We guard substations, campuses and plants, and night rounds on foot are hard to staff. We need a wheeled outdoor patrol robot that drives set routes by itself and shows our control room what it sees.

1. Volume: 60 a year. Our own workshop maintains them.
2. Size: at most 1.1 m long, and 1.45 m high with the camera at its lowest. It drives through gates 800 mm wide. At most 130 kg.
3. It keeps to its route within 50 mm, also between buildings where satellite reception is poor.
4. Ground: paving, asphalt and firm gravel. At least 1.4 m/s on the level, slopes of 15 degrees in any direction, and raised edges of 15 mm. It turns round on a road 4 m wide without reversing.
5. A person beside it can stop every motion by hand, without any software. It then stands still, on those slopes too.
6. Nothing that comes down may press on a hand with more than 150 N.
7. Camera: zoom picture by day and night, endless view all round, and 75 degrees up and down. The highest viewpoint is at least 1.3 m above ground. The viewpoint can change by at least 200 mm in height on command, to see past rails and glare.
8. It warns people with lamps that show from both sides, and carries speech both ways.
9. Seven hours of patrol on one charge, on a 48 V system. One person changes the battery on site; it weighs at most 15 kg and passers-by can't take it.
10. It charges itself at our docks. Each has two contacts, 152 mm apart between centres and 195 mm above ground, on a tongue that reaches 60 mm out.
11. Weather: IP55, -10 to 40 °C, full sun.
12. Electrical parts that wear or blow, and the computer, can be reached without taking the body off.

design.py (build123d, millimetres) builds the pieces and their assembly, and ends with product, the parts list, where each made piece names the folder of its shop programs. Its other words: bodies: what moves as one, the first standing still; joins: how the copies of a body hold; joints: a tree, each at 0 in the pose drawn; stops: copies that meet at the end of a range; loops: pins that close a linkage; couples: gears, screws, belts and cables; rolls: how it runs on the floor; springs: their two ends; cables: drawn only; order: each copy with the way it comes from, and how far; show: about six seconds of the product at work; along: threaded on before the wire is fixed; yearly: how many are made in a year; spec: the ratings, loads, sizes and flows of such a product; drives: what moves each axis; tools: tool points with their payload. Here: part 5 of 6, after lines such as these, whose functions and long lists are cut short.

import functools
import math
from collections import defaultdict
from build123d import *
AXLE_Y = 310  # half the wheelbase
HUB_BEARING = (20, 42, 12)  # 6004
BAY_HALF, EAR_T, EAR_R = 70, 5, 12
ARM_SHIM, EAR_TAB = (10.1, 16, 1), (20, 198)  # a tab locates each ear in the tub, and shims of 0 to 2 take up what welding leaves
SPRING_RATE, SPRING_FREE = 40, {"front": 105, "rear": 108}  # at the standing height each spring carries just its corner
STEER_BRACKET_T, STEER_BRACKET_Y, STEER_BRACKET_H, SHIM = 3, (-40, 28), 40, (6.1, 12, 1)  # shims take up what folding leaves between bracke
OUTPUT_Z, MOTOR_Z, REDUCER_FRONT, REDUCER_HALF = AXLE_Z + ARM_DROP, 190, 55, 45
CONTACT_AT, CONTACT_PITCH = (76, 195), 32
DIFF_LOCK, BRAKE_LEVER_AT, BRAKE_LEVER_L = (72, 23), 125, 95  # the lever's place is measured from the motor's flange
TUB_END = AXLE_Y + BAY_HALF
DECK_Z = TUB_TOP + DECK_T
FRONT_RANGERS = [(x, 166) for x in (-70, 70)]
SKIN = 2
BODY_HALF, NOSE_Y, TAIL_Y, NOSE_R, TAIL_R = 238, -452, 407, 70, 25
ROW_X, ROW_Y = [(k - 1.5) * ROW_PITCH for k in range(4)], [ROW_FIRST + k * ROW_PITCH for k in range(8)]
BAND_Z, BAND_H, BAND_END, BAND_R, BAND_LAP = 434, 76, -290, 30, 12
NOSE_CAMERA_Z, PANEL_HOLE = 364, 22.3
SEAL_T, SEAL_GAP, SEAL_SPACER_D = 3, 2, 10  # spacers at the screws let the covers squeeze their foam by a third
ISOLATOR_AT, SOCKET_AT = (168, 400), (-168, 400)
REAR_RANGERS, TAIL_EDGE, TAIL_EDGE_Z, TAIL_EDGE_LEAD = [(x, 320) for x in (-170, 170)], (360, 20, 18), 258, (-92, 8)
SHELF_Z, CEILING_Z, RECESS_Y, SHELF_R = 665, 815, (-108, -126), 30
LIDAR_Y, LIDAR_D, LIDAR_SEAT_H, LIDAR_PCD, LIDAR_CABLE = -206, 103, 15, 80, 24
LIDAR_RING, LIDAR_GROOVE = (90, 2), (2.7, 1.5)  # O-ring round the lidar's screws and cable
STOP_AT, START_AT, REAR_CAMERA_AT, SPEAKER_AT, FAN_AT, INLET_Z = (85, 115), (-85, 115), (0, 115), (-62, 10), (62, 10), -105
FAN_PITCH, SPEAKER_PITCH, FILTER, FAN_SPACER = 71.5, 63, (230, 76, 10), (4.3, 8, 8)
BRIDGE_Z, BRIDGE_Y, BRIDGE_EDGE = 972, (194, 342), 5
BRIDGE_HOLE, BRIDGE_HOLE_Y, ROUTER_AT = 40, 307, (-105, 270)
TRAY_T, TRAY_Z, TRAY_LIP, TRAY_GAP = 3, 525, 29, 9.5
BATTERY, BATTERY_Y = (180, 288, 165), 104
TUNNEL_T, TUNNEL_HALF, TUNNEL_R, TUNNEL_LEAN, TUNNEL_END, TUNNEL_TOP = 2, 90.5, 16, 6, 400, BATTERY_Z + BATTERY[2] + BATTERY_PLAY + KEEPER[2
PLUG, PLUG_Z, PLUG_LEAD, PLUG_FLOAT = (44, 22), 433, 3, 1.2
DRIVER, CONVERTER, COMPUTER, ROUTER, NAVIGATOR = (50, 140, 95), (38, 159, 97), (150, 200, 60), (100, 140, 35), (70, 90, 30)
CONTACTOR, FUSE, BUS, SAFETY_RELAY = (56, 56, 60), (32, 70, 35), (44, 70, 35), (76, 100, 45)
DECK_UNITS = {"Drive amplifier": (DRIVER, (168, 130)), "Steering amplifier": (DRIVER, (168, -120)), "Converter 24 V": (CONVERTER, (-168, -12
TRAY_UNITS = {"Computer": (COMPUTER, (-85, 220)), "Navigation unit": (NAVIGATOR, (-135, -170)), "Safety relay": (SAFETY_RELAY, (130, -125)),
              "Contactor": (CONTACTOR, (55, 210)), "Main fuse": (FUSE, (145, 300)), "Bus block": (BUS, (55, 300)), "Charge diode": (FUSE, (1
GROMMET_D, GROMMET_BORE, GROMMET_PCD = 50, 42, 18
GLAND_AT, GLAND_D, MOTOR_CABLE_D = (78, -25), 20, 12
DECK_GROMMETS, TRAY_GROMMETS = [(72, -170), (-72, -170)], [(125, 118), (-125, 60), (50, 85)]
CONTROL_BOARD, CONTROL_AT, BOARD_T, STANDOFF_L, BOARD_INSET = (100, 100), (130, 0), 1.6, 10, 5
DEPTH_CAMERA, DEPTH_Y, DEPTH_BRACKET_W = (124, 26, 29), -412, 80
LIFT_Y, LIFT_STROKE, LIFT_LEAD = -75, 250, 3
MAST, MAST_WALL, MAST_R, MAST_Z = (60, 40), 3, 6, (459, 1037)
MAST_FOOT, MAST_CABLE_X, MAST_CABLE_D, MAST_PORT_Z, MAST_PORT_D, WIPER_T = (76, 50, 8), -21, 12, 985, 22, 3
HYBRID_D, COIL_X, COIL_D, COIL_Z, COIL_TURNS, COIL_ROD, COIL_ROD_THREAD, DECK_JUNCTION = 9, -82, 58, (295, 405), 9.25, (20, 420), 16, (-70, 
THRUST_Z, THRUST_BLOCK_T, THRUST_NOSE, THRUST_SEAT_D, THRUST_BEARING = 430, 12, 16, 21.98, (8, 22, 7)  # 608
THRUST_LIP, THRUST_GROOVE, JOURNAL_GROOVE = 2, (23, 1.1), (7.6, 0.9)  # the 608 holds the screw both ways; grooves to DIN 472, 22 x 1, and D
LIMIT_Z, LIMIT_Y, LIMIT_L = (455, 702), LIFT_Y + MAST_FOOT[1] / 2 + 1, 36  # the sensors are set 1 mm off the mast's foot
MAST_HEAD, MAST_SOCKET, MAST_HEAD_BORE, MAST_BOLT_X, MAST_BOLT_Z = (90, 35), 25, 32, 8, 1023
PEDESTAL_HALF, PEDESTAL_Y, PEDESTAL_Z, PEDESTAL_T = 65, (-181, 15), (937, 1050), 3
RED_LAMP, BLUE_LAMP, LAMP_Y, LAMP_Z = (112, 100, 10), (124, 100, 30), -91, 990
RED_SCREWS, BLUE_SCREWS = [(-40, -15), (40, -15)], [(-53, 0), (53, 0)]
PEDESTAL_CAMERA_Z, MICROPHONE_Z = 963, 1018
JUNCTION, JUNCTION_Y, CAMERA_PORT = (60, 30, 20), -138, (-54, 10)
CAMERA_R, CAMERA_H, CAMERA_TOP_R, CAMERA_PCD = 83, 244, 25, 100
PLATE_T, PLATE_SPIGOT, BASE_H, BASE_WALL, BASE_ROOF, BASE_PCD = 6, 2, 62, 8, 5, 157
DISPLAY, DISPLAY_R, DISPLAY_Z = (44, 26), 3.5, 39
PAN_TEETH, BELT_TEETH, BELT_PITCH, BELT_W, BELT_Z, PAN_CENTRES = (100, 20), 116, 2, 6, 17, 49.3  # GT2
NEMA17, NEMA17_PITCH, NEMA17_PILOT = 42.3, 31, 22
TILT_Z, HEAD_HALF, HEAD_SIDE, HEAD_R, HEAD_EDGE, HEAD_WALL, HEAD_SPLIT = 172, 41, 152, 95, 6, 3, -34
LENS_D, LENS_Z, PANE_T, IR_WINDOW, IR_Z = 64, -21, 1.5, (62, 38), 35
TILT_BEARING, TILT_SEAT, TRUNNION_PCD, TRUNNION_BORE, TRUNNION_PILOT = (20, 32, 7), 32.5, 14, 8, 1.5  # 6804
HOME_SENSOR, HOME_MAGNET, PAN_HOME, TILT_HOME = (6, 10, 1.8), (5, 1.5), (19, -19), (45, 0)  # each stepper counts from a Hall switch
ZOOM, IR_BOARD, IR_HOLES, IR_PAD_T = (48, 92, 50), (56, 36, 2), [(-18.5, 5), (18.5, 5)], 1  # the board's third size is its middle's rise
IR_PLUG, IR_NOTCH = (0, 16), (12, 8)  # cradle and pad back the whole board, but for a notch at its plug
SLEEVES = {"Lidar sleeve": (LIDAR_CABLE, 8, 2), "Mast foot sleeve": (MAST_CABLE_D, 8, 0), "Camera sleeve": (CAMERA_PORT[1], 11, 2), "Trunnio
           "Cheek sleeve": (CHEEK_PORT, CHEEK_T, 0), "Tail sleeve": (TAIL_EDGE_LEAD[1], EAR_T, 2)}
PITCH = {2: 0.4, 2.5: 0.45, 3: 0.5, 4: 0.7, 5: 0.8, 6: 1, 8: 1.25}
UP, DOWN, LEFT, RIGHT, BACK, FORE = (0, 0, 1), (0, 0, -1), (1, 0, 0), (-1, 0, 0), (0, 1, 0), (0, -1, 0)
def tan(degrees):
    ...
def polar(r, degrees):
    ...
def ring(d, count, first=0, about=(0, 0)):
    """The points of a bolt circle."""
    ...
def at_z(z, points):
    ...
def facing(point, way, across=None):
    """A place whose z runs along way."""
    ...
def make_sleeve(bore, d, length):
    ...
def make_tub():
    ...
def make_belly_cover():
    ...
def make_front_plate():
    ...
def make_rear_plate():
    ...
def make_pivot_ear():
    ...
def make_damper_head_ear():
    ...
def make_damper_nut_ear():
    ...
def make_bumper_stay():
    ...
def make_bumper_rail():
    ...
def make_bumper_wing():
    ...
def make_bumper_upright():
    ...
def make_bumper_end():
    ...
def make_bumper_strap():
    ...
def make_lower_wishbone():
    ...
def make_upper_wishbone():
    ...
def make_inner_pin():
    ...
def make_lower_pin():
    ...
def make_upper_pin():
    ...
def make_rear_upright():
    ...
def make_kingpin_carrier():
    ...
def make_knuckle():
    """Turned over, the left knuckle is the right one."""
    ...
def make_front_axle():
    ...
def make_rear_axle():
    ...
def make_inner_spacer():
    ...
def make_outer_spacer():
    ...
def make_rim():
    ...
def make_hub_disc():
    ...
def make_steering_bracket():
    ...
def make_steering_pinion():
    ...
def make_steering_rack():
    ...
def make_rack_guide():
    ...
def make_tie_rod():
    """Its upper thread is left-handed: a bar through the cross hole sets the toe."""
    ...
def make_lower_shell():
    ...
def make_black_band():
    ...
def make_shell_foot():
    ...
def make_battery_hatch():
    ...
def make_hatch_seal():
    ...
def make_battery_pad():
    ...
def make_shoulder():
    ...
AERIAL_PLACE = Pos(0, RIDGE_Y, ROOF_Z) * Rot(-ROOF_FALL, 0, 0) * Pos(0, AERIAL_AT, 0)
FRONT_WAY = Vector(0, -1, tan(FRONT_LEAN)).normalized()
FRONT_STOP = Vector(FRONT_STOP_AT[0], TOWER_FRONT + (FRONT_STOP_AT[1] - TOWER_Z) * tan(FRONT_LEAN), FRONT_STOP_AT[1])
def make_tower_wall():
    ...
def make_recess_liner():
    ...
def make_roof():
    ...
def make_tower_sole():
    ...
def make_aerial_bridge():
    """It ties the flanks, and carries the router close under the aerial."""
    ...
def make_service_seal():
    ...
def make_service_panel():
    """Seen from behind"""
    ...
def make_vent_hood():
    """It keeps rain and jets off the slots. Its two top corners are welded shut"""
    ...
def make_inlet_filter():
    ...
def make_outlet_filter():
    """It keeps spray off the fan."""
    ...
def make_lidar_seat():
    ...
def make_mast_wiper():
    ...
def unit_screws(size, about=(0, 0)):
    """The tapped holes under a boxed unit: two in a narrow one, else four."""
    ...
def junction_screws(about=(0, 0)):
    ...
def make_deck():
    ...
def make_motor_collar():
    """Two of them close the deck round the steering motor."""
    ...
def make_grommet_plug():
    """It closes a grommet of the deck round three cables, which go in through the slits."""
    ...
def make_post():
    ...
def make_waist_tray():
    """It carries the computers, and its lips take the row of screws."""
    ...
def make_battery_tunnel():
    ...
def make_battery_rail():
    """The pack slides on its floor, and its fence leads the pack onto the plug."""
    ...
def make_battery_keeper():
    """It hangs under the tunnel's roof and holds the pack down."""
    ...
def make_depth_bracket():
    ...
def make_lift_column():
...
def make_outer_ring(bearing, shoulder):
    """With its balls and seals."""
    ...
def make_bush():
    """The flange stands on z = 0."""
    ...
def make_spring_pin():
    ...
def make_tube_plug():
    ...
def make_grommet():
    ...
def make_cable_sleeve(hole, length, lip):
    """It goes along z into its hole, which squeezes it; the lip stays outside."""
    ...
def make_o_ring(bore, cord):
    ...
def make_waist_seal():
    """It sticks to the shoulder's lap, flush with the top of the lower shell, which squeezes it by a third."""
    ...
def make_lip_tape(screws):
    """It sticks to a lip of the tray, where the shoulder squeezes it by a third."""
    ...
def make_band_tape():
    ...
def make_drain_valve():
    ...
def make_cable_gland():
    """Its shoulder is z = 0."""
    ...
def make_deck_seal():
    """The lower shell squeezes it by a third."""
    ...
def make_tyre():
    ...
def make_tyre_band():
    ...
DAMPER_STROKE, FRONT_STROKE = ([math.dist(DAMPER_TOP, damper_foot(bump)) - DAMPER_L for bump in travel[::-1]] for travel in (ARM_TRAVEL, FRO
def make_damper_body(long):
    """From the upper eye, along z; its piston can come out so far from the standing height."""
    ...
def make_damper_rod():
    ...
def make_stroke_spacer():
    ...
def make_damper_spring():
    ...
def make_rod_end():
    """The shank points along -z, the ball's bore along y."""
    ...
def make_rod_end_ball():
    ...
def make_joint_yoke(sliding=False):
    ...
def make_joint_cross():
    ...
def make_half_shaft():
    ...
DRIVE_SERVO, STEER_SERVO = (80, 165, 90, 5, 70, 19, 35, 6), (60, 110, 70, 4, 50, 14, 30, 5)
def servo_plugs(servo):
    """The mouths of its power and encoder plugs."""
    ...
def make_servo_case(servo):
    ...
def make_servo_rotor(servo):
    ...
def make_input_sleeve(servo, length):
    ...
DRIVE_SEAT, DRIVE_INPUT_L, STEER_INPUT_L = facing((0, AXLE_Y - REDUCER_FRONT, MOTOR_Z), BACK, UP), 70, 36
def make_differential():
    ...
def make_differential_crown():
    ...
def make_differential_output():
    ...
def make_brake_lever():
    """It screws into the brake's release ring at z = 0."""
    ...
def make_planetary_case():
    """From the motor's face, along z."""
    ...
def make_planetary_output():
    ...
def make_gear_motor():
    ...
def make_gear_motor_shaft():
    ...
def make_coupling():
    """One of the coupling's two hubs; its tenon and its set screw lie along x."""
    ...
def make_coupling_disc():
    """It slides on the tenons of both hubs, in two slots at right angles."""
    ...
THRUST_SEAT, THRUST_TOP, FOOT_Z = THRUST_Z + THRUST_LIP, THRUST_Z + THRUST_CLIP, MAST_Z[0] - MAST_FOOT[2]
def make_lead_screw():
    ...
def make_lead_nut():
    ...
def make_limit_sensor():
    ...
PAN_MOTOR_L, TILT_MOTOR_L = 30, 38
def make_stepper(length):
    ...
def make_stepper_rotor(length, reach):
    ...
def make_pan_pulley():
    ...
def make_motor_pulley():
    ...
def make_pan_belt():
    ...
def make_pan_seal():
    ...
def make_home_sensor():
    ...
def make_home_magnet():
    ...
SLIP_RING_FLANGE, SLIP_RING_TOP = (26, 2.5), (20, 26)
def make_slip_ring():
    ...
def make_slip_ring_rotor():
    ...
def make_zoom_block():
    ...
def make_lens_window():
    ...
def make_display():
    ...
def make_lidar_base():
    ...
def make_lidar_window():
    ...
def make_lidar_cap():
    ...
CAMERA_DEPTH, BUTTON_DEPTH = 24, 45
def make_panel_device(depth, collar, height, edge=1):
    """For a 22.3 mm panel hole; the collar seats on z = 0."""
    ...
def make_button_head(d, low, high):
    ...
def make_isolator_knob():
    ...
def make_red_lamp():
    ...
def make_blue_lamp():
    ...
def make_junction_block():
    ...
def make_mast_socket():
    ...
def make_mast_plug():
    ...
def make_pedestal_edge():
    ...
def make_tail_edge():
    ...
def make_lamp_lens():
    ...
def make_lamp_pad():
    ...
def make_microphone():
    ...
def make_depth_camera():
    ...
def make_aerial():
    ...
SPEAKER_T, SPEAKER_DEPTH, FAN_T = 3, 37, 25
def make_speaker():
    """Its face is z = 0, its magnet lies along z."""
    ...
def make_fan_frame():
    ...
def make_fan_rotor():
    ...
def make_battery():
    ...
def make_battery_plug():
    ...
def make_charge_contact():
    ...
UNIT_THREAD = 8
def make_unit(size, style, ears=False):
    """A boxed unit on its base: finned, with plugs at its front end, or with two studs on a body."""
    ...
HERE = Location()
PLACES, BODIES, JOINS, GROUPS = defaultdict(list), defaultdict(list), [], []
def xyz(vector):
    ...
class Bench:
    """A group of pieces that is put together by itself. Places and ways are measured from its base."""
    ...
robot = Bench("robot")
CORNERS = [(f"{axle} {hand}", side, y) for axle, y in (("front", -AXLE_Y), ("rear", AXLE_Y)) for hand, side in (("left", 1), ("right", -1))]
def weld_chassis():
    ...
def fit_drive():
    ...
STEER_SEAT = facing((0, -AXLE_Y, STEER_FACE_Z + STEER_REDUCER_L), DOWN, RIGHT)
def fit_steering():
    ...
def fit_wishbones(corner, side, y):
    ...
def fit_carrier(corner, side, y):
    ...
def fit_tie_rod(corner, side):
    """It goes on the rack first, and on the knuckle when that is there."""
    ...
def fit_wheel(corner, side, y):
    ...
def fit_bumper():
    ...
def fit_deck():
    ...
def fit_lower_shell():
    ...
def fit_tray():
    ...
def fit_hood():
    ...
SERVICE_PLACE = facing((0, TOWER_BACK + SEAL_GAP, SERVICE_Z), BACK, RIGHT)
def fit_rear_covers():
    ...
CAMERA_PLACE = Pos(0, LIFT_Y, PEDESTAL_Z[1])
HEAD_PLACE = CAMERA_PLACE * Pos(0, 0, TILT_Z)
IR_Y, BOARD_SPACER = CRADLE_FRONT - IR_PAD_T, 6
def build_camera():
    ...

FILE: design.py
def fit_pedestal():
    pedestal, (front, back), t = Bench("pedestal", "lift"), PEDESTAL_Y, PEDESTAL_T
    saddle = pedestal.put("Pedestal saddle")
    pedestal.clinch(4, saddle, [(x, back - t, LAMP_Z + z) for x, z in BLUE_SCREWS], FORE)
    for side in (1, -1):
        pedestal.put("Pedestal side", (side * (PEDESTAL_HALF - t / 2), 0, 0), (side, 0, 0), 10, weld=[saddle])
    pedestal.put("Microphone", facing((0, front + t, MICROPHONE_Z), BACK, LEFT), BACK, 10, glue=[saddle])
    pedestal.panel_device(["Wide camera"], (0, front, PEDESTAL_CAMERA_Z), FORE, t, CAMERA_DEPTH)
    for side in (1, -1):
        pedestal.put("Red lamp", facing((side * PEDESTAL_HALF, LAMP_Y, LAMP_Z), (side, 0, 0), (0, side, 0)), (side, 0, 0), 10)
        pedestal.screws("Cap", 4, 8, [(side * (PEDESTAL_HALF - t), LAMP_Y + y, LAMP_Z + z) for y, z in RED_SCREWS], (-side, 0, 0))
    socket = MAST_Z[1] - MAST_SOCKET
    pedestal.put("Mast head", (0, LIFT_Y, socket), DOWN, 125)
    pedestal.fit(build_camera(), UP, 12)
    pedestal.screws("Cap", 6, 45, at_z(socket, ring(CAMERA_PCD, 4, 45, (0, LIFT_Y))), DOWN)
    pedestal.sleeve("Camera sleeve", saddle, (0, LIFT_Y + CAMERA_PORT[0], PEDESTAL_Z[1] - t), DOWN, 135)
    pedestal.step([pedestal.copy("Floor pillar", (*at, socket)) for at in FLOOR_SCREWS], DOWN, 90)
    floor = Bench("pedestal floor", "lift")
    plate = floor.put("Pedestal floor")  # closed on non-setting sealant
    floor.put("Mast wiper", (0, LIFT_Y, PEDESTAL_Z[0]), UP, 10, glue=[plate])
    floor.put("Pedestal edge", HERE, DOWN, 10, glue=[plate])
    floor.put("Junction block", (0, JUNCTION_Y, PEDESTAL_Z[0]), UP, 10)
    floor.screws("Button", 4, 8, at_z(PEDESTAL_FLOOR_Z, junction_screws((0, JUNCTION_Y))), DOWN)
    pedestal.fit(floor, DOWN, 25)
    pedestal.screws("Button", 4, 10, at_z(PEDESTAL_FLOOR_Z, FLOOR_SCREWS), DOWN)
    robot.fit(pedestal, UP, 120)
    from_behind = [[0, 95, 0], [0, 0, 330]]
    robot.screws("Cap", 6, 40, [(x, LIFT_Y + MAST_HEAD[0] / 2, MAST_BOLT_Z) for x in (-MAST_BOLT_X, MAST_BOLT_X)], BACK, "lift", from_behind)
    robot.several("Mast plug", [(0, LIFT_Y + MAST[1] / 2, MAST_PORT_Z)], BACK, 0, "lift", from_behind)
    robot.put("Blue lamp", facing((0, back, LAMP_Z), BACK, RIGHT), BACK, 10, "lift")
    robot.screws("Cap", 4, 16, [(x, back + 8, LAMP_Z + z) for x, z in BLUE_SCREWS], BACK, "lift", [[0, 40, 0], [0, 0, 330]])


def build():
    weld_chassis()
    fit_drive()
    fit_steering()
    for corner, side, y in CORNERS:
        if y < 0:
            fit_tie_rod(corner, side)
        fit_wishbones(corner, side, y)
        fit_carrier(corner, side, y)
    for corner in CORNERS:
        fit_wheel(*corner)
    fit_bumper()
    fit_deck()
    fit_lower_shell()
    fit_tray()
    fit_hood()
    fit_pedestal()
    fit_rear_covers()


def copies(name, piece):
    return [place * piece for place in PLACES[name]]


build()


# ================================================================ Cables

CONTROL_PLUGS = {"lift": (-43, -29), "low": (-43, -12), "high": (-43, 1), "lamps": (-43, 15), "link": (-43, 30), "supply": (-26, 42), "coil": (-6, 43), "stop": (11, 42), "brake": (28, 43), "mast": (43, 15)}
CAMERA_PLUGS = {"supply": (40, -30), "display": (40, -12), "tilt": (40, 8), "pan": (40, 29)}
RED, BLUE, DATA = "red rubber", "blue rubber", "grey rubber"


def cable(d, *corners, finish="black rubber"):
    """Straight runs between corners, bent to a little over three diameters. A body's name holds for the corners after it."""
    spots, body = [], "frame"
    for corner in corners:
        if isinstance(corner, str):
            body = corner
        else:
            spots.append((body, Vector(corner)))
    runs = [b - a for (_, a), (_, b) in zip(spots, spots[1:])]
    through = [[spots[0][0], xyz(spots[0][1]), xyz(runs[0].normalized())]]
    for (body, spot), before, after in zip(spots[1:], runs, runs[1:]):
        lead = 3.2 * d * tan(before.get_angle(after) / 2)
        for run, reach in ((before, -lead), (after, lead))[: 2 if lead > 0.1 else 1]:
            through.append([body, xyz(spot + run.normalized() * reach), xyz(run.normalized())])
    return {"d": d, "finish": finish, "through": [*through, [spots[-1][0], xyz(spots[-1][1]), xyz(runs[-1].normalized())]]}


def port(name, across=0, lead=25, rise=0):
    """From a plug in a unit's front end to the first corner."""
    (_, length, h), (x, y) = {**DECK_UNITS, **TRAY_UNITS}[name]
    z = (DECK_Z if name in DECK_UNITS else TRAY_Z) + h / 2 + rise
    return [(x + across, y - length / 2 + 3, z), (x + across, y - length / 2 - lead, z)]


def stud(name, end, z):
    """From a unit's front (-1) or rear stud, up to z."""
    (_, length, h), (x, y) = TRAY_UNITS[name]
    return [(x, y + end * length / 5, TRAY_Z + h), (x, y + end * length / 5, z)]


def control(name, z):
    x, y = (a + b for a, b in zip(CONTROL_AT, CONTROL_PLUGS[name]))
    return [(x, y, TRAY_Z + STANDOFF_L + BOARD_T), (x, y, z)]


def in_camera(*points):
    return [(CAMERA_PLACE * Pos(point)).position for point in points]


def in_head(*points):
    return [(HEAD_PLACE * Pos(point)).position for point in points]


def camera_plug(name, z):
    return in_camera((*CAMERA_PLUGS[name], FLOOR_Z + BOARD_SPACER + BOARD_T), (*CAMERA_PLUGS[name], z))


def junction(x, z, y=0):
    return [(x, JUNCTION_Y + y, PEDESTAL_Z[0] + JUNCTION[2]), (x, JUNCTION_Y + y, z)]


def deck_junction(x, z):
    return [(DECK_JUNCTION[0] + x, DECK_JUNCTION[1], level) for level in (DECK_Z + JUNCTION[2], z)]


def via_deck(grommet, hole, *levels):
    return [(*ring(GROMMET_PCD, 3, 90, DECK_GROMMETS[grommet])[hole], z) for z in levels]


def via_tray(grommet, x, y, *levels):
    return [(TRAY_GROMMETS[grommet][0] + x, TRAY_GROMMETS[grommet][1] + y, z) for z in levels]


def router_port(across):
    return [(ROUTER_AT[0] + across, ROUTER_AT[1] - ROUTER[1] / 2 + lead, BRIDGE_Z - ROUTER[2] / 2) for lead in (3, -30)]


def aerial_lead(x):
    return [(AERIAL_PLACE * Pos(x, 0, -reach)).position for reach in (12, 95)]


def amplifier_top(name, y, z):
    x, middle = DECK_UNITS[name][1]
    return [(x, middle + y, level) for level in (DECK_Z + DRIVER[2], z)]


def coiled_cable():
    """From the deck's junction block up round the rod, and through the mast to its socket. The coil is drawn closed; it stretches to a pitch of 39"""
    (low, top), r, quarters = COIL_Z, COIL_D / 2, round(4 * COIL_TURNS)
    rise = (top - low) / (2 * math.pi * COIL_TURNS)
    start = [["frame", [DECK_JUNCTION[0] - 20, DECK_JUNCTION[1] - JUNCTION[1] / 2, DECK_Z + 12], FORE]]
    turns = [["frame" if k < quarters - 3 else "lift", xyz((COIL_X + u, LIFT_Y + v, low + (top - low) * k / quarters)), xyz(Vector(-v, u, rise).normalized())]
             for k in range(quarters + 1) for u, v in [polar(r, 180 + 90 * k)]]
    up = cable(HYBRID_D, "lift", (MAST_CABLE_X, LIFT_Y, FOOT_Z - 4), (MAST_CABLE_X, LIFT_Y, 880), (0, LIFT_Y + 6, 930), (0, LIFT_Y + 6, MAST_PORT_Z - 10), finish=BLUE)
    return {**up, "through": start + turns + up["through"]}


def behind_panel(at, depth):
    return [(SERVICE_PLACE * Pos(*at, SKIN - reach)).position for reach in (depth, depth + 25)]


def servo_plug(seat, servo, k, lead):
    return [(seat * Pos(servo_plugs(servo)[k]) * Pos(0, reach, 0)).position for reach in (0, lead)]


def back(points):
    return points[::-1]


PLUG_Y, ISOLATOR_Y = BATTERY_Y - TUNNEL_T - 22, TAIL_Y - BUTTON_DEPTH
YELLOW, RANGER_Y = "yellow rubber", (CAMERA_DEPTH - TUB_END - EAR_T, TAIL_Y - CAMERA_DEPTH)
POWER_CABLES = [
    cable(6, (12, PLUG_Y, PLUG_Z), (12, 35, PLUG_Z), *via_tray(2, 4, -11, 480, 650), *back(stud("Main fuse", -1, 650)), finish=RED),
    cable(6, *stud("Main fuse", 1, 670), *via_tray(0, 8, 10, 670, 470), (168, 200, 470), (168, 290, 470), (168, 330, 404), (168, ISOLATOR_Y, 404), finish=RED),
    cable(6, (168, ISOLATOR_Y, 396), (168, 290, 396), (150, 230, 450), *via_tray(0, 0, 13, 450, 640), *back(stud("Bus block", -1, 640)), finish=RED),
    cable(6, (-12, PLUG_Y, PLUG_Z), (-12, 35, PLUG_Z), *via_tray(2, -5, -11, 480, 660), *back(stud("Bus block", 1, 660))),
    cable(6, *stud("Bus block", -1, 615), *back(stud("Contactor", 1, 615)), finish=RED),
    cable(6, *stud("Contactor", -1, 620), *via_tray(2, 12, -3, 620, 400), (110, 30, 375), (155, 25, 375), *back(port("Drive amplifier", -13, 35, 3)), finish=RED),
    cable(6, *stud("Bus block", 1, 630), *via_tray(2, 11, 6, 630, 385), (110, 38, 363), (162, 30, 363), *back(port("Drive amplifier", -6, 30, -3))),
    cable(4, *stud("Contactor", -1, 608), *via_tray(2, 3, -2, 608, 390), (104, -20, 385), (104, -215, 385), *back(port("Steering amplifier", -13, rise=3)), finish=RED),
    cable(4, *stud("Bus block", 1, 642), *via_tray(2, 2, 4, 642, 380), (110, -20, 370), (110, -222, 370), *back(port("Steering amplifier", -6, 32, -3))),
    cable(5, *stud("Bus block", -1, 680), *via_tray(1, -12, 0, 680, 440), (-135, -224, 440), *back(port("Converter 24 V", 4))),
    cable(5, *stud("Bus block", -1, 690), *via_tray(1, -12, 7, 690, 410), (-140, 20, 380), *back(port("Converter 12 V", 4, 30))),
    cable(5, (CONTACT_AT[0], TUB_END + EAR_T, CONTACT_AT[1]), (CONTACT_AT[0], 340, CONTACT_AT[1]), (CONTACT_AT[0], 240, 245), (20, 60, 245), *via_deck(1, 2, 245, 320), (-60, -200, 345), (80, -200, 345), (80, -10, 420),
          *via_tray(2, -5, -2, 420, 600), *back(stud("Charge diode", -1, 600)), finish=RED),
    cable(5, *stud("Charge diode", 1, 600), *back(stud("Bus block", -1, 600)), finish=RED),
    cable(5, (-CONTACT_AT[0], TUB_END + EAR_T, CONTACT_AT[1]), (-CONTACT_AT[0], 365, CONTACT_AT[1]), (-80, 300, 240), *via_deck(1, 1, 240, 320), (-130, -150, 400), (-130, 0, 460), *via_tray(1, -5, -12, 480, 700), *back(stud("Bus block", 1, 700))),
    cable(6, (SOCKET_AT[0], TAIL_Y - CAMERA_DEPTH, SOCKET_AT[1]), (SOCKET_AT[0], 200, SOCKET_AT[1]), *via_tray(1, -6, 13, 440, 710), *back(stud("Bus block", 1, 710))),
    cable(5, *port("Converter 24 V", -4), (-172, -224, 485), *via_tray(1, -12, -7, 485, 610), *back(control("supply", 610))),
    cable(5, *port("Converter 12 V", -4), (-172, 25, 470), *via_tray(1, -5, 5, 470, 555), *back(port("Computer", -50))),
]
MOTOR_CABLES = [
    cable(MOTOR_CABLE_D, *servo_plug(DRIVE_SEAT, DRIVE_SERVO, 0, 44), (*GLAND_AT, MOTOR_Z), (*GLAND_AT, DECK_Z + DRIVER[2] / 2), *back(port("Drive amplifier", 13, 85)), finish="orange rubber"),
    cable(5, *servo_plug(DRIVE_SEAT, DRIVE_SERVO, 1, 20), (72, 60, 165), *via_deck(0, 2, 165, 312), (125, -130, 312), (125, 20, 312), *back(port("Drive amplifier", 6, 35, -3)), finish="green rubber"),
    cable(4, (-REDUCER_HALF - 12, AXLE_Y, OUTPUT_Z + DIFF_LOCK[0] / 2), (-REDUCER_HALF - 12, AXLE_Y, 255), (-57, 60, 255), *via_deck(0, 1, 255, 302), (118, -130, 302), (118, 12, 302), *back(port("Drive amplifier", 6, 42, 3))),
    cable(7, *servo_plug(STEER_SEAT, STEER_SERVO, 0, 26), *back(port("Steering amplifier", 13, 52, -3)), finish="orange rubber"),
    cable(5, *servo_plug(STEER_SEAT, STEER_SERVO, 1, 22), (120, -246, 358), *back(port("Steering amplifier", 6, 36, 3)), finish="green rubber"),
    cable(4, (0, LIFT_Y - 16, 296), (0, -120, 296), (52, -120, 296), (52, -100, 340), (52, -100, 590), *back(control("lift", 590))),
]
STOP_CABLES = [
    cable(5, *behind_panel(STOP_AT, BUTTON_DEPTH), (-85, 300, 740), (150, 60, 680), (150, -205, 600), *back(port("Safety relay", 20, 30)), finish=YELLOW),
    cable(4, *[FRONT_STOP - FRONT_WAY * reach for reach in (BUTTON_DEPTH, 128.5)], (115, -85, 640), (115, -210, 640), *back(port("Safety relay", -15, 35)), finish=YELLOW),  # down behind the lidar's recess
    cable(3, *behind_panel(START_AT, BUTTON_DEPTH), (100, 300, 740), (158, 60, 670), (156, -200, 595), *back(port("Safety relay", 24, 22))),
    cable(4, (TAIL_EDGE_LEAD[0], TAIL_Y, TAIL_EDGE_Z), (TAIL_EDGE_LEAD[0], 360, TAIL_EDGE_Z), *via_deck(1, 0, TAIL_EDGE_Z, 305), (-40, -235, 330), (100, -260, 400), (100, -260, 547.5), (106, -225, 547.5), *back(port("Safety relay", -24, 25)), finish=YELLOW),
    cable(4, *control("stop", 600), (135, -200, 600), *back(port("Safety relay", 4, 25)), finish=YELLOW),
    cable(3, *control("coil", 600), (95, 210, 600), (95, 210, 560), (80, 210, 560)),
    cable(3, *port("Safety relay", -4, 20), (126, -195, 590), (100, 100, 610), (100, 200, 610), (100, 200, 552), (80, 200, 552)),
    cable(3, *control("brake", 570), *via_tray(0, 12, -4, 570, 430), *back(amplifier_top("Drive amplifier", -30, 430))),
    cable(4, *port("Safety relay", -20, 70), (110, -245, 440), (168, -245, 440), *back(amplifier_top("Steering amplifier", -50, 440)), finish=YELLOW),
    cable(4, *amplifier_top("Steering amplifier", -40, 415), *back(amplifier_top("Drive amplifier", -50, 415)), finish=YELLOW),
]
SIGNAL_CABLES = [
    cable(4, *port("Computer", 50), *via_tray(0, 7, -8, 555, 440), *back(amplifier_top("Drive amplifier", -20, 440)), finish=BLUE),
    cable(4, *amplifier_top("Drive amplifier", -60, 400), *back(amplifier_top("Steering amplifier", -60, 400)), finish=BLUE),
    cable(4, (0, PLUG_Y, PLUG_Z), (0, 50, PLUG_Z), *via_tray(2, -13, -4, 470, 558), *back(port("Computer", 50, 36, 3)), finish=DATA),
    cable(3, *port("Computer", 30, 40), (60, 55, 565), *back(control("link", 565)), finish=DATA),
    cable(5, *port("Computer", 50, 22, 3), (-35, 98, 700), (-75, 170, 860), *back(router_port(30)), finish=BLUE),
    cable(4, *port("Computer", -30, 20), (-175, 100, 555), (-175, -240, 555), *back(port("Navigation unit", 10)), finish=DATA),
    cable(6, (0, LIDAR_Y, SHELF_Z + LIDAR_SEAT_H), (0, LIDAR_Y, 610), (-135, -150, 610), (-135, 0, 610), (-95, 40, 590), *back(port("Computer", -10, 35)), finish=DATA),
    cable(3, (0, LIMIT_Y + LIMIT_L, LIMIT_Z[0]), (0, 6, LIMIT_Z[0]), (51, 6, LIMIT_Z[0]), (51, 6, 560), *back(control("low", 560))),
    cable(3, (0, LIMIT_Y + LIMIT_L, LIMIT_Z[1]), (0, 10, LIMIT_Z[1]), *back(control("high", LIMIT_Z[1]))),
    cable(3, *behind_panel(REAR_CAMERA_AT, CAMERA_DEPTH), (0, 300, 640), (-75, 100, 620), *back(port("Computer", 10, 20)), finish=DATA),
    cable(3, *behind_panel(SPEAKER_AT, SPEAKER_DEPTH + SKIN), (20, 290, 730), (-55, 100, 610), *back(port("Computer", 30, 20, 3))),
    *[cable(1.6, *behind_panel((FAN_AT[0] + 30 + k, FAN_AT[1] - 30), FAN_SPACER[2] + FAN_T + SKIN), (-120 - k, 300, 640), (-135 - k, 105, 610), *back(port("Computer", -50 - k, 15, 3)), finish=colour) for k, colour in ((0, RED), (2, "black rubber"))],
    cable(3, *aerial_lead(2), (-20, 170, 925), *back(router_port(10))),
    cable(3, *aerial_lead(-2), (-150, 100, 660), (-150, -235, 600), *back(port("Navigation unit", -10, 20))),
    cable(2.5, (0, NOSE_Y + CAMERA_DEPTH, NOSE_CAMERA_Z), (0, -418, NOSE_CAMERA_Z), (-110, -418, NOSE_CAMERA_Z), (-130, -300, 495), (-130, 0, 495), *via_tray(1, 11, -6, 495, 552), *back(port("Computer", -30, 30, -3)), finish=DATA),
    cable(4, (-DEPTH_CAMERA[0] / 2, DEPTH_Y - 13, BAND_Z), (-95, DEPTH_Y - 13, BAND_Z), (-125, -300, 475), (-125, 0, 475), *via_tray(1, 8, 8, 475, 552), *back(port("Computer", -10, 22, -3)), finish=DATA),
    cable(3, *[(x, y, z) for (x, z), ys in zip(FRONT_RANGERS, ((RANGER_Y[0], -345), (-345, RANGER_Y[0]))) for y in ys], finish=DATA),
    cable(4, (FRONT_RANGERS[1][0] - 5, RANGER_Y[0], FRONT_RANGERS[1][1]), (65, -220, FRONT_RANGERS[1][1]), *via_deck(0, 0, 200, 400), (70, -10, 430), *via_tray(2, -4, 6, 450, 552), *back(port("Computer", 30, 28, -3)), finish=DATA),
    *[cable(3, (x, RANGER_Y[1], z), (x, 350, z), (0.8 * x, 250, 430), *via_tray(grommet, 0, -14, 460, 575), *back(port("Computer", 10, 35 + 0.05 * x, 3)), finish=DATA) for grommet, (x, z) in zip((1, 0), REAR_RANGERS)],
]
MAST_CABLES = [
    cable(6, *port("Computer", 10, 30, -3), *via_tray(1, 2, -4, 552, 400), *back(deck_junction(-11, 360)), finish=BLUE),
    cable(4, *control("lamps", 585), *via_tray(2, -10, 8, 585, 490), (20, 25, 480), *back(deck_junction(11, 380))),
    cable(4, *control("mast", 595), *via_tray(2, -3, 12, 595, 495), (15, 20, 490), *back(deck_junction(0, 390))),
    coiled_cable(),
    *[cable(6, "lift", (side * 11, LIFT_Y + 47, MAST_PORT_Z), (side * 47, LIFT_Y + 47, MAST_PORT_Z), (side * 47, -105, MAST_PORT_Z), *back(junction(side * 22, MAST_PORT_Z, 7)), finish=BLUE) for side in (1, -1)],
    cable(4, "lift", *junction(0, 1043, -7), (0, LIFT_Y - 2, 1043), (0, LIFT_Y + 2, 1044.5), finish=DATA),
    *[cable(3, "lift", *junction(side * 22, 1000, -7), (side * 54, -120, 1000), (side * 50, LAMP_Y, LAMP_Z), (side * PEDESTAL_HALF, LAMP_Y, LAMP_Z), finish=RED) for side in (1, -1)],
    cable(3, "lift", *junction(11, 972, 7), (52, -120, 964), (52, -30, 964), (20, -10, 964), (20, PEDESTAL_Y[1], 964), finish=BLUE),
    cable(2.5, "lift", (0, PEDESTAL_Y[0] + CAMERA_DEPTH, PEDESTAL_CAMERA_Z + 6), *back(junction(0, PEDESTAL_CAMERA_Z + 6, 7)), finish=DATA),
    cable(1.5, "lift", (-11, PEDESTAL_Y[0] + PEDESTAL_T + 8, MICROPHONE_Z), *back(junction(-11, MICROPHONE_Z, -7))),
    cable(2.5, "lift", (*EDGE_LEAD, PEDESTAL_FLOOR_Z), (*EDGE_LEAD, 972), *back(junction(-11, 972, 7)), finish=YELLOW),
]
CAMERA_CABLES = [
    cable(3, "lift", *junction(11, 995, -7), (2, LIFT_Y + CAMERA_PORT[0], 1020), *in_camera((2, CAMERA_PORT[0], 34)), *back(camera_plug("supply", 34))),
    cable(2.5, "lift", *junction(-11, 995, 7), (-2, LIFT_Y + CAMERA_PORT[0], 1020), *in_camera((-2, CAMERA_PORT[0], 46), (52, -25, 46)), *back(camera_plug("tilt", 46))),
    cable(2, "lift", *in_camera((12, BASE_WALL + 4 - CAMERA_R, DISPLAY_Z), (12, -58, DISPLAY_Z), (50, -34, DISPLAY_Z)), *back(camera_plug("display", DISPLAY_Z)), finish=DATA),
    cable(2.5, "lift", *in_camera((NEMA17 / 2, PAN_CENTRES, 46), (40, PAN_CENTRES, 46)), *back(camera_plug("pan", 46)), finish=RED),
    cable(3, "pan", *in_camera((2, -1.1, SLIP_RING_TOP[1]), (2, -1.1, CHANNEL_Z), (-64, -1.1, CHANNEL_Z), (-64, -1.1, TILT_Z)), "tilt", *in_head((-ZOOM[0] / 2, -1.1, 0)), finish=BLUE),
    cable(2, "pan", *in_camera((0, 1.5, SLIP_RING_TOP[1]), (0, 1.5, CHANNEL_Z), (-60, 1.5, CHANNEL_Z), (-60, 1.5, TILT_Z)), "tilt", *in_head((-25.2, 1.5, 0), (-25.2, 58, 0), (-25.2, 58, PINION_AT[1]), (-20, PINION_AT[0] + NEMA17 / 2, PINION_AT[1])), finish=RED),
    cable(1.5, "lift", *in_camera((PAN_HOME[0], PAN_HOME[1] - HOME_SENSOR[1] / 2, FLOOR_Z + 1), (PAN_HOME[0], -42, FLOOR_Z + 1), (PAN_HOME[0], -42, 38), (46, -20, 38), (46, 24, 38)), *back(camera_plug("pan", 38))),
    cable(1.5, "tilt", *in_head((-37, TILT_HOME[0] + HOME_SENSOR[1] / 2, 0), (-37, 61, 0), (-20, 61, 32), (-20, PINION_AT[0] + NEMA17 / 2, 32))),
    cable(2, "tilt", *in_head((-ZOOM[0] / 2, -40, -8), (-31.5, -40, -8), (-31.5, -40, IR_Z + IR_PLUG[1] + 2), (IR_PLUG[0], -40, IR_Z + IR_PLUG[1] + 2), (IR_PLUG[0], IR_Y, IR_Z + IR_PLUG[1]))),
]
CABLES = POWER_CABLES + MOTOR_CABLES + STOP_CABLES + SIGNAL_CABLES + MAST_CABLES + CAMERA_CABLES

if __name__ == "__main__":
    assembly = Compound(children=[
        *copies("Tub", make_tub()),  # Tub
        *copies("Front plate", make_front_plate()),  # Front plate
        *copies("Rear plate", make_rear_plate()),  # Rear plate
        *copies("Pivot ear", make_pivot_ear()),  # Pivot ear
        *copies("Damper head ear", make_damper_head_ear()),  # Damper head ear
        *copies("Damper nut ear", make_damper_nut_ear()),  # Damper nut ear
        *copies("Bumper stay", make_bumper_stay()),  # Bumper stay
        *copies("Steering bracket", make_steering_bracket()),  # Steering bracket
        *copies("Steering pinion", make_steering_pinion()),  # Steering pinion
        *copies("Steering rack", make_steering_rack()),  # Steering rack
        *copies("Rack guide", make_rack_guide()),  # Rack guide
        *copies("Lower wishbone", make_lower_wishbone()),  # Lower wishbone
        *copies("Inner pin", make_inner_pin()),  # Inner pin
        *copies("Upper wishbone", make_upper_wishbone()),  # Upper wishbone
        *copies("Kingpin carrier", make_kingpin_carrier()),  # Kingpin carrier
        *copies("Knuckle", make_knuckle()),  # Knuckle
        *copies("Outer spacer", make_outer_spacer()),  # Outer spacer
        *copies("Inner spacer", make_inner_spacer()),  # Inner spacer
        *copies("Front axle", make_front_axle()),  # Front axle
        *copies("Lower pin", make_lower_pin()),  # Lower pin
        *copies("Upper pin", make_upper_pin()),  # Upper pin
        *copies("Tie rod", make_tie_rod()),  # Tie rod
        *copies("Rear upright", make_rear_upright()),  # Rear upright
        *copies("Rear axle", make_rear_axle()),  # Rear axle
        *copies("Rim", make_rim()),  # Rim
        *copies("Hub disc", make_hub_disc()),  # Hub disc
        *copies("Bumper rail", make_bumper_rail()),  # Bumper rail
        *copies("Bumper upright", make_bumper_upright()),  # Bumper upright
        *copies("Bumper wing", make_bumper_wing()),  # Bumper wing
        *copies("Bumper end", make_bumper_end()),  # Bumper end
        *copies("Bumper strap", make_bumper_strap()),  # Bumper strap
        *copies("Deck", make_deck()),  # Deck
        *copies("Grommet plug", make_grommet_plug()),  # Grommet plug
        *copies("Post", make_post()),  # Post
        *copies("Lift column", make_lift_column()),  # Lift column
        *copies("Motor block", make_motor_block()),  # Motor block
        *copies("Thrust block", make_thrust_block()),  # Thrust block
        *copies("Mast", make_mast()),  # Mast
        *copies("Mast foot", make_mast_foot()),  # Mast foot
        *copies("Mast guide", make_mast_guide()),  # Mast guide
        *copies("Mast cap", make_mast_cap()),  # Mast cap
        *copies("Cable rod", make_cable_rod()),  # Cable rod
        *copies("Motor collar", make_motor_collar()),  # Motor collar
        *copies("Battery tunnel", make_battery_tunnel()),  # Battery tunnel
        *copies("Battery rail", make_battery_rail()),  # Battery rail
        *copies("Battery keeper", make_battery_keeper()),  # Battery keeper
        *copies("Belly cover", make_belly_cover()),  # Belly cover
        *copies("Lower shell", make_lower_shell()),  # Lower shell
        *copies("Shell foot", make_shell_foot()),  # Shell foot
        *copies("Black band", make_black_band()),  # Black band
        *copies("Depth bracket", make_depth_bracket()),  # Depth bracket
        *copies("Waist tray", make_waist_tray()),  # Waist tray
        *copies("Control board", make_control_board()),  # Control board
        *copies("Column tie", make_column_tie()),  # Column tie
        *copies("Tower wall", make_tower_wall()),  # Tower wall
        *copies("Roof", make_roof()),  # Roof
        *copies("Aerial bridge", make_aerial_bridge()),  # Aerial bridge
        *copies("Recess liner", make_recess_liner()),  # Recess liner
        *copies("Tower sole", make_tower_sole()),  # Tower sole
        *copies("Shoulder", make_shoulder()),  # Shoulder
        *copies("Lidar seat", make_lidar_seat()),  # Lidar seat
        *copies("Mast wiper", make_mast_wiper()),  # Mast wiper
        *copies("Pedestal saddle", make_pedestal_saddle()),  # Pedestal saddle
        *copies("Pedestal side", make_pedestal_side()),  # Pedestal side
        *copies("Pedestal floor", make_pedestal_floor()),  # Pedestal floor
        *copies("Mast head", make_mast_head()),  # Mast head
        *copies("Camera base", make_camera_base()),  # Camera base
        *copies("Pan spindle", make_pan_spindle()),  # Pan spindle
        *copies("Pan bracket", make_pan_bracket()),  # Pan bracket
        *copies("Camera floor", make_camera_floor()),  # Camera floor
        *copies("Camera board", make_camera_board()),  # Camera board
        *copies("Turntable", make_turntable()),  # Turntable
        *copies("Cheek plate", make_cheek_plate()),  # Cheek plate
        *copies("Head case", make_head_case()),  # Head case
        *copies("Infrared window", make_infrared_window()),  # Infrared window
        *copies("Tilt wheel", make_tilt_wheel()),  # Tilt wheel
        *copies("Head cradle", make_head_cradle()),  # Head cradle
        *copies("Tilt pinion", make_tilt_pinion()),  # Tilt pinion
        *copies("Infrared board", make_infrared_board()),  # Infrared board
        *copies("Head lid", make_head_lid()),  # Head lid
        *copies("Idle trunnion", make_idle_trunnion()),  # Idle trunnion
        *copies("Cheek cover", make_cheek_cover()),  # Cheek cover
        *copies("Cheek gasket", make_cheek_gasket()),  # Cheek gasket
        *copies("Service panel", make_service_panel()),  # Service panel
        *copies("Vent hood", make_vent_hood()),  # Vent hood
        *copies("Outlet filter", make_outlet_filter()),  # Outlet filter
        *copies("Inlet filter", make_inlet_filter()),  # Inlet filter
        *copies("Service seal", make_service_seal()),  # Service seal
        *copies("Battery hatch", make_battery_hatch()),  # Battery hatch
        *copies("Hatch seal", make_hatch_seal()),  # Hatch seal
        *copies("Battery pad", make_battery_pad()),  # Battery pad
        *copies("Charge contact", make_charge_contact()),  # Charge contact
        *copies("Differential crown", make_differential_crown()),  # Differential crown
        *copies("Differential output", make_differential_output()),  # Differential output
        *copies("Differential", make_differential()),  # Differential
        *copies("Differential lock", make_sleeve(36, *DIFF_LOCK)),  # Differential lock
        *copies("Brake lever", make_brake_lever()),  # Brake lever
        *copies("Differential input", make_input_sleeve(DRIVE_SERVO, DRIVE_INPUT_L)),  # Differential input
        *copies("Drive motor", make_servo_case(DRIVE_SERVO)),  # Drive motor
        *copies("Drive rotor", make_servo_rotor(DRIVE_SERVO)),  # Drive rotor
        *copies("Planetary case", make_planetary_case()),  # Planetary case
        *copies("Planetary input", make_input_sleeve(STEER_SERVO, STEER_INPUT_L)),  # Planetary input

        *copies("Planetary output", make_planetary_output()),  # Planetary output
        *copies("Steering motor", make_servo_case(STEER_SERVO)),  # Steering motor
        *copies("Steering rotor", make_servo_rotor(STEER_SERVO)),  # Steering rotor
        *copies("Shim", make_sleeve(*SHIM)),  # Shim
        *copies("Stroke spacer", make_stroke_spacer()),  # Stroke spacer
        *copies("Damper body", make_damper_body(DAMPER_STROKE[1])),  # Damper body
        *copies("Damper rod", make_damper_rod()),  # Damper rod
        *copies("Damper spring", make_damper_spring()),  # Damper spring
        *copies("Front damper body", make_damper_body(FRONT_STROKE[1])),  # Front damper body
        *copies("Front damper rod", make_damper_rod()),  # Front damper rod
        *copies("Front damper spring", make_damper_spring()),  # Front damper spring
        *copies("Arm shim", make_sleeve(*ARM_SHIM)),  # Arm shim
        *copies("Shoulder screw 30", make_shoulder_screw(30)),  # Shoulder screw 30
        *copies("Damper nut", make_nut(8, 13, 6.8)),  # Damper nut
        *copies("Bush", make_bush()),  # Bush
        *copies("Pin circlip", make_shaft_circlip(9.6, 1, 1.8, 3.3, 1.5, 3, 2.4)),  # Pin circlip
        *copies("Shoulder screw 50", make_shoulder_screw(50)),  # Shoulder screw 50
        *copies("Inner ring 6004", make_inner_ring(HUB_BEARING, 27)),  # Inner ring 6004
        *copies("Outer ring 6004", make_outer_ring(HUB_BEARING, 27)),  # Outer ring 6004
        *copies("Bore circlip", make_bore_circlip()),  # Bore circlip
        *copies("Axle nut", make_axle_nut()),  # Axle nut
        *copies("Shoulder screw 16", make_shoulder_screw(16)),  # Shoulder screw 16
        *copies("Jam nut", make_nut(8, 13, 4)),  # Jam nut
        *copies("Rod end", make_rod_end()),  # Rod end
        *copies("Rod end ball", make_rod_end_ball()),  # Rod end ball
        *copies("Jam nut LH", make_nut(8, 13, 4)),  # Jam nut LH
        *copies("Rod end LH", make_rod_end()),  # Rod end LH
        *copies("Rod end ball LH", make_rod_end_ball()),  # Rod end ball LH
        *copies("Slip yoke", make_joint_yoke(sliding=True)),  # Slip yoke
        *copies("Joint yoke", make_joint_yoke()),  # Joint yoke
        *copies("Joint cross", make_joint_cross()),  # Joint cross
        *copies("Half shaft", make_half_shaft()),  # Half shaft
        *copies("Spring pin", make_spring_pin()),  # Spring pin
        *copies("Tyre", make_tyre()),  # Tyre
        *copies("Tyre band", make_tyre_band()),  # Tyre band
        *copies("Disc screw", make_button_screw(4, 10)),  # Disc screw
        *copies("Black screw", make_button_screw(4, 8)),  # Black screw
        *copies("Tube plug", make_tube_plug()),  # Tube plug
        *copies("Deck seal", make_deck_seal()),  # Deck seal
        *copies("Grommet", make_grommet()),  # Grommet
        *copies("Drain valve", make_drain_valve()),  # Drain valve
        *copies("Cable gland", make_cable_gland()),  # Cable gland
        *copies("Gland nut", make_nut(GLAND_D, 24, 4)),  # Gland nut
        *copies("Drive amplifier", make_unit(DRIVER, "finned")),  # Drive amplifier
        *copies("Steering amplifier", make_unit(DRIVER, "finned")),  # Steering amplifier
        *copies("Converter 24 V", make_unit(CONVERTER, "finned")),  # Converter 24 V
        *copies("Converter 12 V", make_unit(CONVERTER, "finned")),  # Converter 12 V
        *copies("Contactor", make_unit(CONTACTOR, "studs", ears=True)),  # Contactor
        *copies("Main fuse", make_unit(FUSE, "studs", ears=True)),  # Main fuse
        *copies("Bus block", make_unit(BUS, "studs", ears=True)),  # Bus block
        *copies("Charge diode", make_unit(FUSE, "studs", ears=True)),  # Charge diode
        *copies("Lift motor", make_gear_motor()),  # Lift motor
        *copies("Lift motor shaft", make_gear_motor_shaft()),  # Lift motor shaft
        *copies("Coupling", make_coupling()),  # Coupling
        *copies("Coupling disc", make_coupling_disc()),  # Coupling disc
        *copies("Inner ring 608", make_inner_ring(THRUST_BEARING, 12.5)),  # Inner ring 608
        *copies("Outer ring 608", make_outer_ring(THRUST_BEARING, 12.5)),  # Outer ring 608
        *copies("Thrust circlip", make_thrust_circlip()),  # Thrust circlip
        *copies("Journal circlip", make_shaft_circlip(JOURNAL_GROOVE[0], 0.8, 1.5, 3.2, 1.2, 2.4, 1.8)),  # Journal circlip
        *copies("Mast foot sleeve", make_cable_sleeve(*SLEEVES["Mast foot sleeve"])),  # Mast foot sleeve
        *copies("Lead screw", make_lead_screw()),  # Lead screw
        *copies("Lead nut", make_lead_nut()),  # Lead nut
        *copies("Limit sensor", make_limit_sensor()),  # Limit sensor
        *copies("Sensor nut", make_nut(8, 13, 4)),  # Sensor nut
        *copies("Battery plug", make_battery_plug()),  # Battery plug
        *copies("Wide camera", make_panel_device(CAMERA_DEPTH, 30, 8, 7)),  # Wide camera
        *copies("Panel nut", make_nut(22, 26, 2.5)),  # Panel nut
        *copies("Isolator", make_panel_device(BUTTON_DEPTH, 38, 8)),  # Isolator
        *copies("Isolator knob", make_isolator_knob()),  # Isolator knob
        *copies("Charge socket", make_panel_device(CAMERA_DEPTH, 32, 12, 2)),  # Charge socket
        *copies("Depth camera", make_depth_camera()),  # Depth camera
        *copies("Computer", make_unit(COMPUTER, "finned", ears=True)),  # Computer
        *copies("Router", make_unit(ROUTER, "plain", ears=True)),  # Router
        *copies("Navigation unit", make_unit(NAVIGATOR, "plain", ears=True)),  # Navigation unit
        *copies("Safety relay", make_unit(SAFETY_RELAY, "plain", ears=True)),  # Safety relay
        *copies("Ranger", make_panel_device(CAMERA_DEPTH, 26, 2)),  # Ranger
        *copies("Tail edge", make_tail_edge()),  # Tail edge
        *copies("Pedestal edge", make_pedestal_edge()),  # Pedestal edge
        *copies("Mast socket", make_mast_socket()),  # Mast socket
        *copies("Mast plug", make_mast_plug()),  # Mast plug
        *copies("Guide plunger", make_plunger()),  # Guide plunger
        *copies("Floor pillar", make_pillar()),  # Floor pillar
        *copies("Standoff", make_standoff()),  # Standoff
        *copies("Aerial", make_aerial()),  # Aerial
        *copies("Aerial nut", make_nut(16, 19, 2.5)),  # Aerial nut
        *copies("Waist seal", make_waist_seal()),  # Waist seal
        *copies("Side tape", make_lip_tape(len(ROW_Y))),  # Side tape
        *copies("End tape", make_lip_tape(len(ROW_X))),  # End tape
        *copies("Band tape", make_band_tape()),  # Band tape
        *copies("Lidar O-ring", make_o_ring(*LIDAR_RING)),  # Lidar O-ring
        *copies("Lidar base", make_lidar_base()),  # Lidar base
        *copies("Lidar window", make_lidar_window()),  # Lidar window
        *copies("Lidar cap", make_lidar_cap()),  # Lidar cap
        *copies("Lidar sleeve", make_cable_sleeve(*SLEEVES["Lidar sleeve"])),  # Lidar sleeve
        *copies("Microphone", make_microphone()),  # Microphone
        *copies("Junction block", make_junction_block()),  # Junction block
        *copies("Red lamp", make_red_lamp()),  # Red lamp
        *copies("Display", make_display()),  # Display
        *copies("Pan seal", make_pan_seal()),  # Pan seal
        *copies("Pan motor", make_stepper(PAN_MOTOR_L)),  # Pan motor
        *copies("Pan rotor", make_stepper_rotor(PAN_MOTOR_L, 15)),  # Pan rotor
        *copies("Motor pulley", make_motor_pulley()),  # Motor pulley
        *copies("Pan pulley", make_pan_pulley()),  # Pan pulley
        *copies("Home magnet", make_home_magnet()),  # Home magnet
        *copies("Spindle circlip", make_shaft_circlip(19, 1.2, 2.6, 4, 2, 4, 3.6)),  # Spindle circlip
        *copies("Pan belt", make_pan_belt()),  # Pan belt
        *copies("Home sensor", make_home_sensor()),  # Home sensor
        *copies("Slip ring", make_slip_ring()),  # Slip ring
        *copies("Slip ring rotor", make_slip_ring_rotor()),  # Slip ring rotor
        *copies("Board spacer", make_sleeve(3.2, 6, BOARD_SPACER)),  # Board spacer
        *copies("Lens window", make_lens_window()),  # Lens window
        *copies("Lamp lens", make_lamp_lens()),  # Lamp lens
        *copies("Lamp pad", make_lamp_pad()),  # Lamp pad
        *copies("Inner ring 6804", make_inner_ring(TILT_BEARING, 23.8)),  # Inner ring 6804
        *copies("Outer ring 6804", make_outer_ring(TILT_BEARING, 23.8)),  # Outer ring 6804
        *copies("Zoom block", make_zoom_block()),  # Zoom block
        *copies("Tilt motor", make_stepper(TILT_MOTOR_L)),  # Tilt motor
        *copies("Tilt rotor", make_stepper_rotor(TILT_MOTOR_L, 24)),  # Tilt rotor
        *copies("Trunnion sleeve", make_cable_sleeve(*SLEEVES["Trunnion sleeve"])),  # Trunnion sleeve
        *copies("Camera sleeve", make_cable_sleeve(*SLEEVES["Camera sleeve"])),  # Camera sleeve
        *copies("Cheek sleeve", make_cable_sleeve(*SLEEVES["Cheek sleeve"])),  # Cheek sleeve
        *copies("Tail sleeve", make_cable_sleeve(*SLEEVES["Tail sleeve"])),  # Tail sleeve
        *copies("Blue lamp", make_blue_lamp()),  # Blue lamp
        *copies("Stop button", make_panel_device(BUTTON_DEPTH, 29.5, 11)),  # Stop button
        *copies("Stop button head", make_button_head(40, 11, 39)),  # Stop button head
        *copies("Start button", make_panel_device(BUTTON_DEPTH, 29.5, 9)),  # Start button
        *copies("Start button head", make_button_head(22, 9, 12)),  # Start button head
        *copies("Loudspeaker", make_speaker()),  # Loudspeaker
        *copies("Fan spacer", make_sleeve(*FAN_SPACER)),  # Fan spacer
        *copies("Fan frame", make_fan_frame()),  # Fan frame
        *copies("Fan rotor", make_fan_rotor()),  # Fan rotor
        *copies("Seal spacer", make_sleeve(5.3, SEAL_SPACER_D, SEAL_GAP)),  # Seal spacer
        *copies("Battery", make_battery()),  # Battery
        *copies("Hatch screw", make_hatch_screw()),  # Hatch screw
        *copies("Button screw M3x10", make_button_screw(3, 10)),  # Button screw M3x10
        *copies("Button screw M3x12", make_button_screw(3, 12)),  # Button screw M3x12
        *copies("Button screw M3x6", make_button_screw(3, 6)),  # Button screw M3x6
        *copies("Button screw M3x8", make_button_screw(3, 8)),  # Button screw M3x8
        *copies("Button screw M4x10", make_button_screw(4, 10)),  # Button screw M4x10
        *copies("Button screw M4x40", make_button_screw(4, 40)),  # Button screw M4x40
        *copies("Button screw M4x8", make_button_screw(4, 8)),  # Button screw M4x8
        *copies("Button screw M5x10", make_button_screw(5, 10)),  # Button screw M5x10
        *copies("Button screw M5x12", make_button_screw(5, 12)),  # Button screw M5x12
        *copies("Button screw M5x16", make_button_screw(5, 16)),  # Button screw M5x16
        *copies("Button screw M6x12", make_button_screw(6, 12)),  # Button screw M6x12
        *copies("Button screw M6x16", make_button_screw(6, 16)),  # Button screw M6x16
        *copies("Button screw M8x16", make_button_screw(8, 16)),  # Button screw M8x16
        *copies("Button screw M8x30", make_button_screw(8, 30)),  # Button screw M8x30
        *copies("Cap screw M2.5x8", make_cap_screw(2.5, 8)),  # Cap screw M2.5x8
        *copies("Cap screw M3x10", make_cap_screw(3, 10)),  # Cap screw M3x10
        *copies("Cap screw M3x12", make_cap_screw(3, 12)),  # Cap screw M3x12
        *copies("Cap screw M3x16", make_cap_screw(3, 16)),  # Cap screw M3x16
        *copies("Cap screw M3x8", make_cap_screw(3, 8)),  # Cap screw M3x8
        *copies("Cap screw M4x10", make_cap_screw(4, 10)),  # Cap screw M4x10
        *copies("Cap screw M4x12", make_cap_screw(4, 12)),  # Cap screw M4x12
        *copies("Cap screw M4x16", make_cap_screw(4, 16)),  # Cap screw M4x16
        *copies("Cap screw M4x25", make_cap_screw(4, 25)),  # Cap screw M4x25
        *copies("Cap screw M4x8", make_cap_screw(4, 8)),  # Cap screw M4x8
        *copies("Cap screw M5x10", make_cap_screw(5, 10)),  # Cap screw M5x10
        *copies("Cap screw M5x12", make_cap_screw(5, 12)),  # Cap screw M5x12
        *copies("Cap screw M5x16", make_cap_screw(5, 16)),  # Cap screw M5x16
        *copies("Cap screw M6x12", make_cap_screw(6, 12)),  # Cap screw M6x12
        *copies("Cap screw M6x16", make_cap_screw(6, 16)),  # Cap screw M6x16
        *copies("Cap screw M6x40", make_cap_screw(6, 40)),  # Cap screw M6x40
        *copies("Cap screw M6x45", make_cap_screw(6, 45)),  # Cap screw M6x45
        *copies("Cap screw M8x20", make_cap_screw(8, 20)),  # Cap screw M8x20
        *copies("Clinch nut M3", make_clinch_nut(3)),  # Clinch nut M3
        *copies("Clinch nut M4", make_clinch_nut(4)),  # Clinch nut M4
        *copies("Clinch nut M5", make_clinch_nut(5)),  # Clinch nut M5
        *copies("Clinch nut M6", make_clinch_nut(6)),  # Clinch nut M6
        *copies("Nut M3", make_nut(3, 5.5, 2.4)),  # Nut M3
        *copies("Nut M4", make_nut(4, 7, 3.2)),  # Nut M4
        *copies("Set screw M3x4", make_set_screw(3, 4)),  # Set screw M3x4
        *copies("Set screw M4x6", make_set_screw(4, 6)),  # Set screw M4x6
        *copies("Set screw M6x10", make_set_screw(6, 10)),  # Set screw M6x10
    ])


# ================================================================ Product

STEEL, SHEET, BILLET, PIN_STEEL, SHAFT_STEEL = "mild steel S235", "aluminium 5052-H32", "aluminium 6061-T6", "stainless steel 303", "alloy steel 42CrMo4"
BLACK, WHITE, GREY, ORANGE = "black paint", "white paint", "#c9cacc paint", "#f07020"
MADE = {
    (STEEL, BLACK): ["Tub", "Front plate", "Rear plate", "Pivot ear", "Damper head ear", "Damper nut ear", "Bumper stay", "Steering bracket", "Deck", "Battery tunnel", "Depth bracket", "Lift column", "Column tie", "Belly cover"],
    (STEEL, GREY): ["Bumper rail", "Bumper wing", "Bumper upright", "Bumper end"],
    ("structural steel S355", GREY): ["Bumper strap"],
    (BILLET, BLACK): ["Lower wishbone", "Upper wishbone", "Rear upright", "Kingpin carrier", "Knuckle", "Rim"],
    ("steel C45", "zinc steel"): ["Steering pinion"],
    (BILLET, "aluminium"): ["Inner spacer", "Outer spacer", "Motor block", "Thrust block", "Mast", "Mast foot", "Mast head", "Mast cap", "Cable rod", "Lidar seat"],
    (BILLET, GREY): ["Camera floor", "Camera base", "Turntable", "Cheek plate", "Head case", "Head lid"],
    ("aluminium 6063-T6", "aluminium"): ["Post"],
    (PIN_STEEL, "stainless steel"): ["Inner pin", "Lower pin", "Upper pin", "Tie rod", "Steering rack", "Pan spindle", "Idle trunnion", "Tilt pinion"],
    (SHAFT_STEEL, "blackened steel"): ["Front axle", "Rear axle"],
    ("brass C360", "brass"): ["Tilt wheel"],
    (SHEET, WHITE): ["Lower shell", "Shell foot", "Tower wall", "Recess liner", "Roof", "Tower sole", "Service panel", "Vent hood"],
    (SHEET, f"{ORANGE} paint"): ["Battery hatch"],
    (SHEET, GREY): ["Pedestal saddle", "Pedestal side", "Pedestal floor"],
    (SHEET, "aluminium"): ["Waist tray", "Aerial bridge", "Pan bracket", "Head cradle"],
    ("ASA", "white plastic"): ["Shoulder"],
    ("ASA", f"{ORANGE} plastic"): ["Hub disc"],
    ("PC", "black plastic"): ["Black band"],
    ("acrylic", "black plastic"): ["Infrared window"],
    ("acetal (POM)", "black plastic"): ["Mast guide", "Rack guide", "Battery rail", "Battery keeper"],
    ("PA12", GREY): ["Cheek cover"],
    ("rubber EPDM", "black rubber"): ["Mast wiper", "Cheek gasket"],
    ("foam", "black foam"): ["Hatch seal", "Service seal", "Battery pad", "Inlet filter", "Outlet filter", "Motor collar", "Grommet plug"],
    ("FR4", "green plastic"): ["Control board", "Camera board", "Infrared board"],
}


def threads(d, points, way, depth, pitch=None, male=False):
    return [{"male": male, "d": d, "pitch": pitch or PITCH[d], "from": xyz(point), "to": xyz(Vector(point) + Vector(way) * depth)} for point in points]


def bought(name, material, finish, grams, *holes, **words):
    return {"bought": name, "material": material, "finish": finish, "grams": grams, **({"threads": sum(holes, [])} if holes else {}), **words}


def panel_device(name, finish, grams):
    return bought(name, "pa6", finish, grams, threads(22, [(0, 0, 0)], DOWN, 13, 1, True))


def boxed(name, size, finish, grams):
    return bought(name, "aluminium", finish, grams, threads(4, at_z(0, unit_screws(size)), UP, UNIT_THREAD))


ORIGIN = [(0, 0, 0)]
DAMPER, FRONT_DAMPER = (f"coil-over damper 158 mm, {stroke} mm stroke, spring {SPRING_RATE} N/mm, free length {SPRING_FREE[axle]}" for axle, stroke in (("rear", 28), ("front", 17)))
ROD_END, ROD_END_LH = (f"high-angle female rod end M8, {hand}-hand, bore 8, 27 degrees each way, 10 kN" for hand in ("right", "left"))
TYRE = "press-on solid tyre 250 x 60 x 190, rubber vulcanised to a steel band"
HALF_SHAFT = "double universal joint shaft DIN 808, 30 mm, bore 16 and sliding spline 6 x 13 x 16, 90 between crosses, sealed needle bearings"
DRIVE_MOTOR = "servo motor 80 flange, 48 V, 750 W, 2.4 N m, 3000 rpm, with encoder and 24 V spring brake of 4 N m with release ring"
DIFFERENTIAL = "right-angle gearbox 25:1 with differential and spring-applied differential lock (24 V releases it), 80 flange, 120 N m, sealed"
STEERING_MOTOR = "servo motor 60 flange, 48 V, 200 W, 0.64 N m, 3000 rpm, with absolute encoder"
PLANETARY = "planetary gearbox 60, 50:1, 36 N m, 57 peak, keyed shaft 14"
LIFT_MOTOR = "planetary gear motor 36 mm, 24 V, 300 rpm, 0.6 N m, encoder"
LEAD_SCREW = "lead screw Tr12x3 with flanged bronze nut, journal 8 with flat and circlip groove"
COUPLING = "Oldham coupling 8 x 8, 20 x 23, acetal disc, 1.2 N m, takes 1.5 mm of offset and 3 degrees, for two M4 set screws"
PAN_MOTOR = "two-phase hybrid stepper 42 x 30 with 12-bit magnetic encoder, 0.8 A, 0.16 N m, shaft 5 x 15 with flat"
TILT_MOTOR = "two-phase hybrid stepper 42 x 38 with 12-bit magnetic encoder, 1 A, 0.26 N m, shaft 5 x 24 with flat"
SLIP_RING = "capsule slip ring 12.5 mm, 18 ways of 2 A, for Ethernet"
LIDAR = "16-line lidar 103 mm, 12 V 8 W, Ethernet, IP67"
STOP_BUTTON, START_BUTTON = "sealed one-piece emergency stop switch M22, latching, 2 NC, IP65", "sealed metal start button M22, 1 NO, IP65"
ISOLATOR, FAN = "key-locked battery isolator switch 22 mm, 60 V 63 A", "sealed cooling fan 80 mm, 12 V 2 W, IP55"
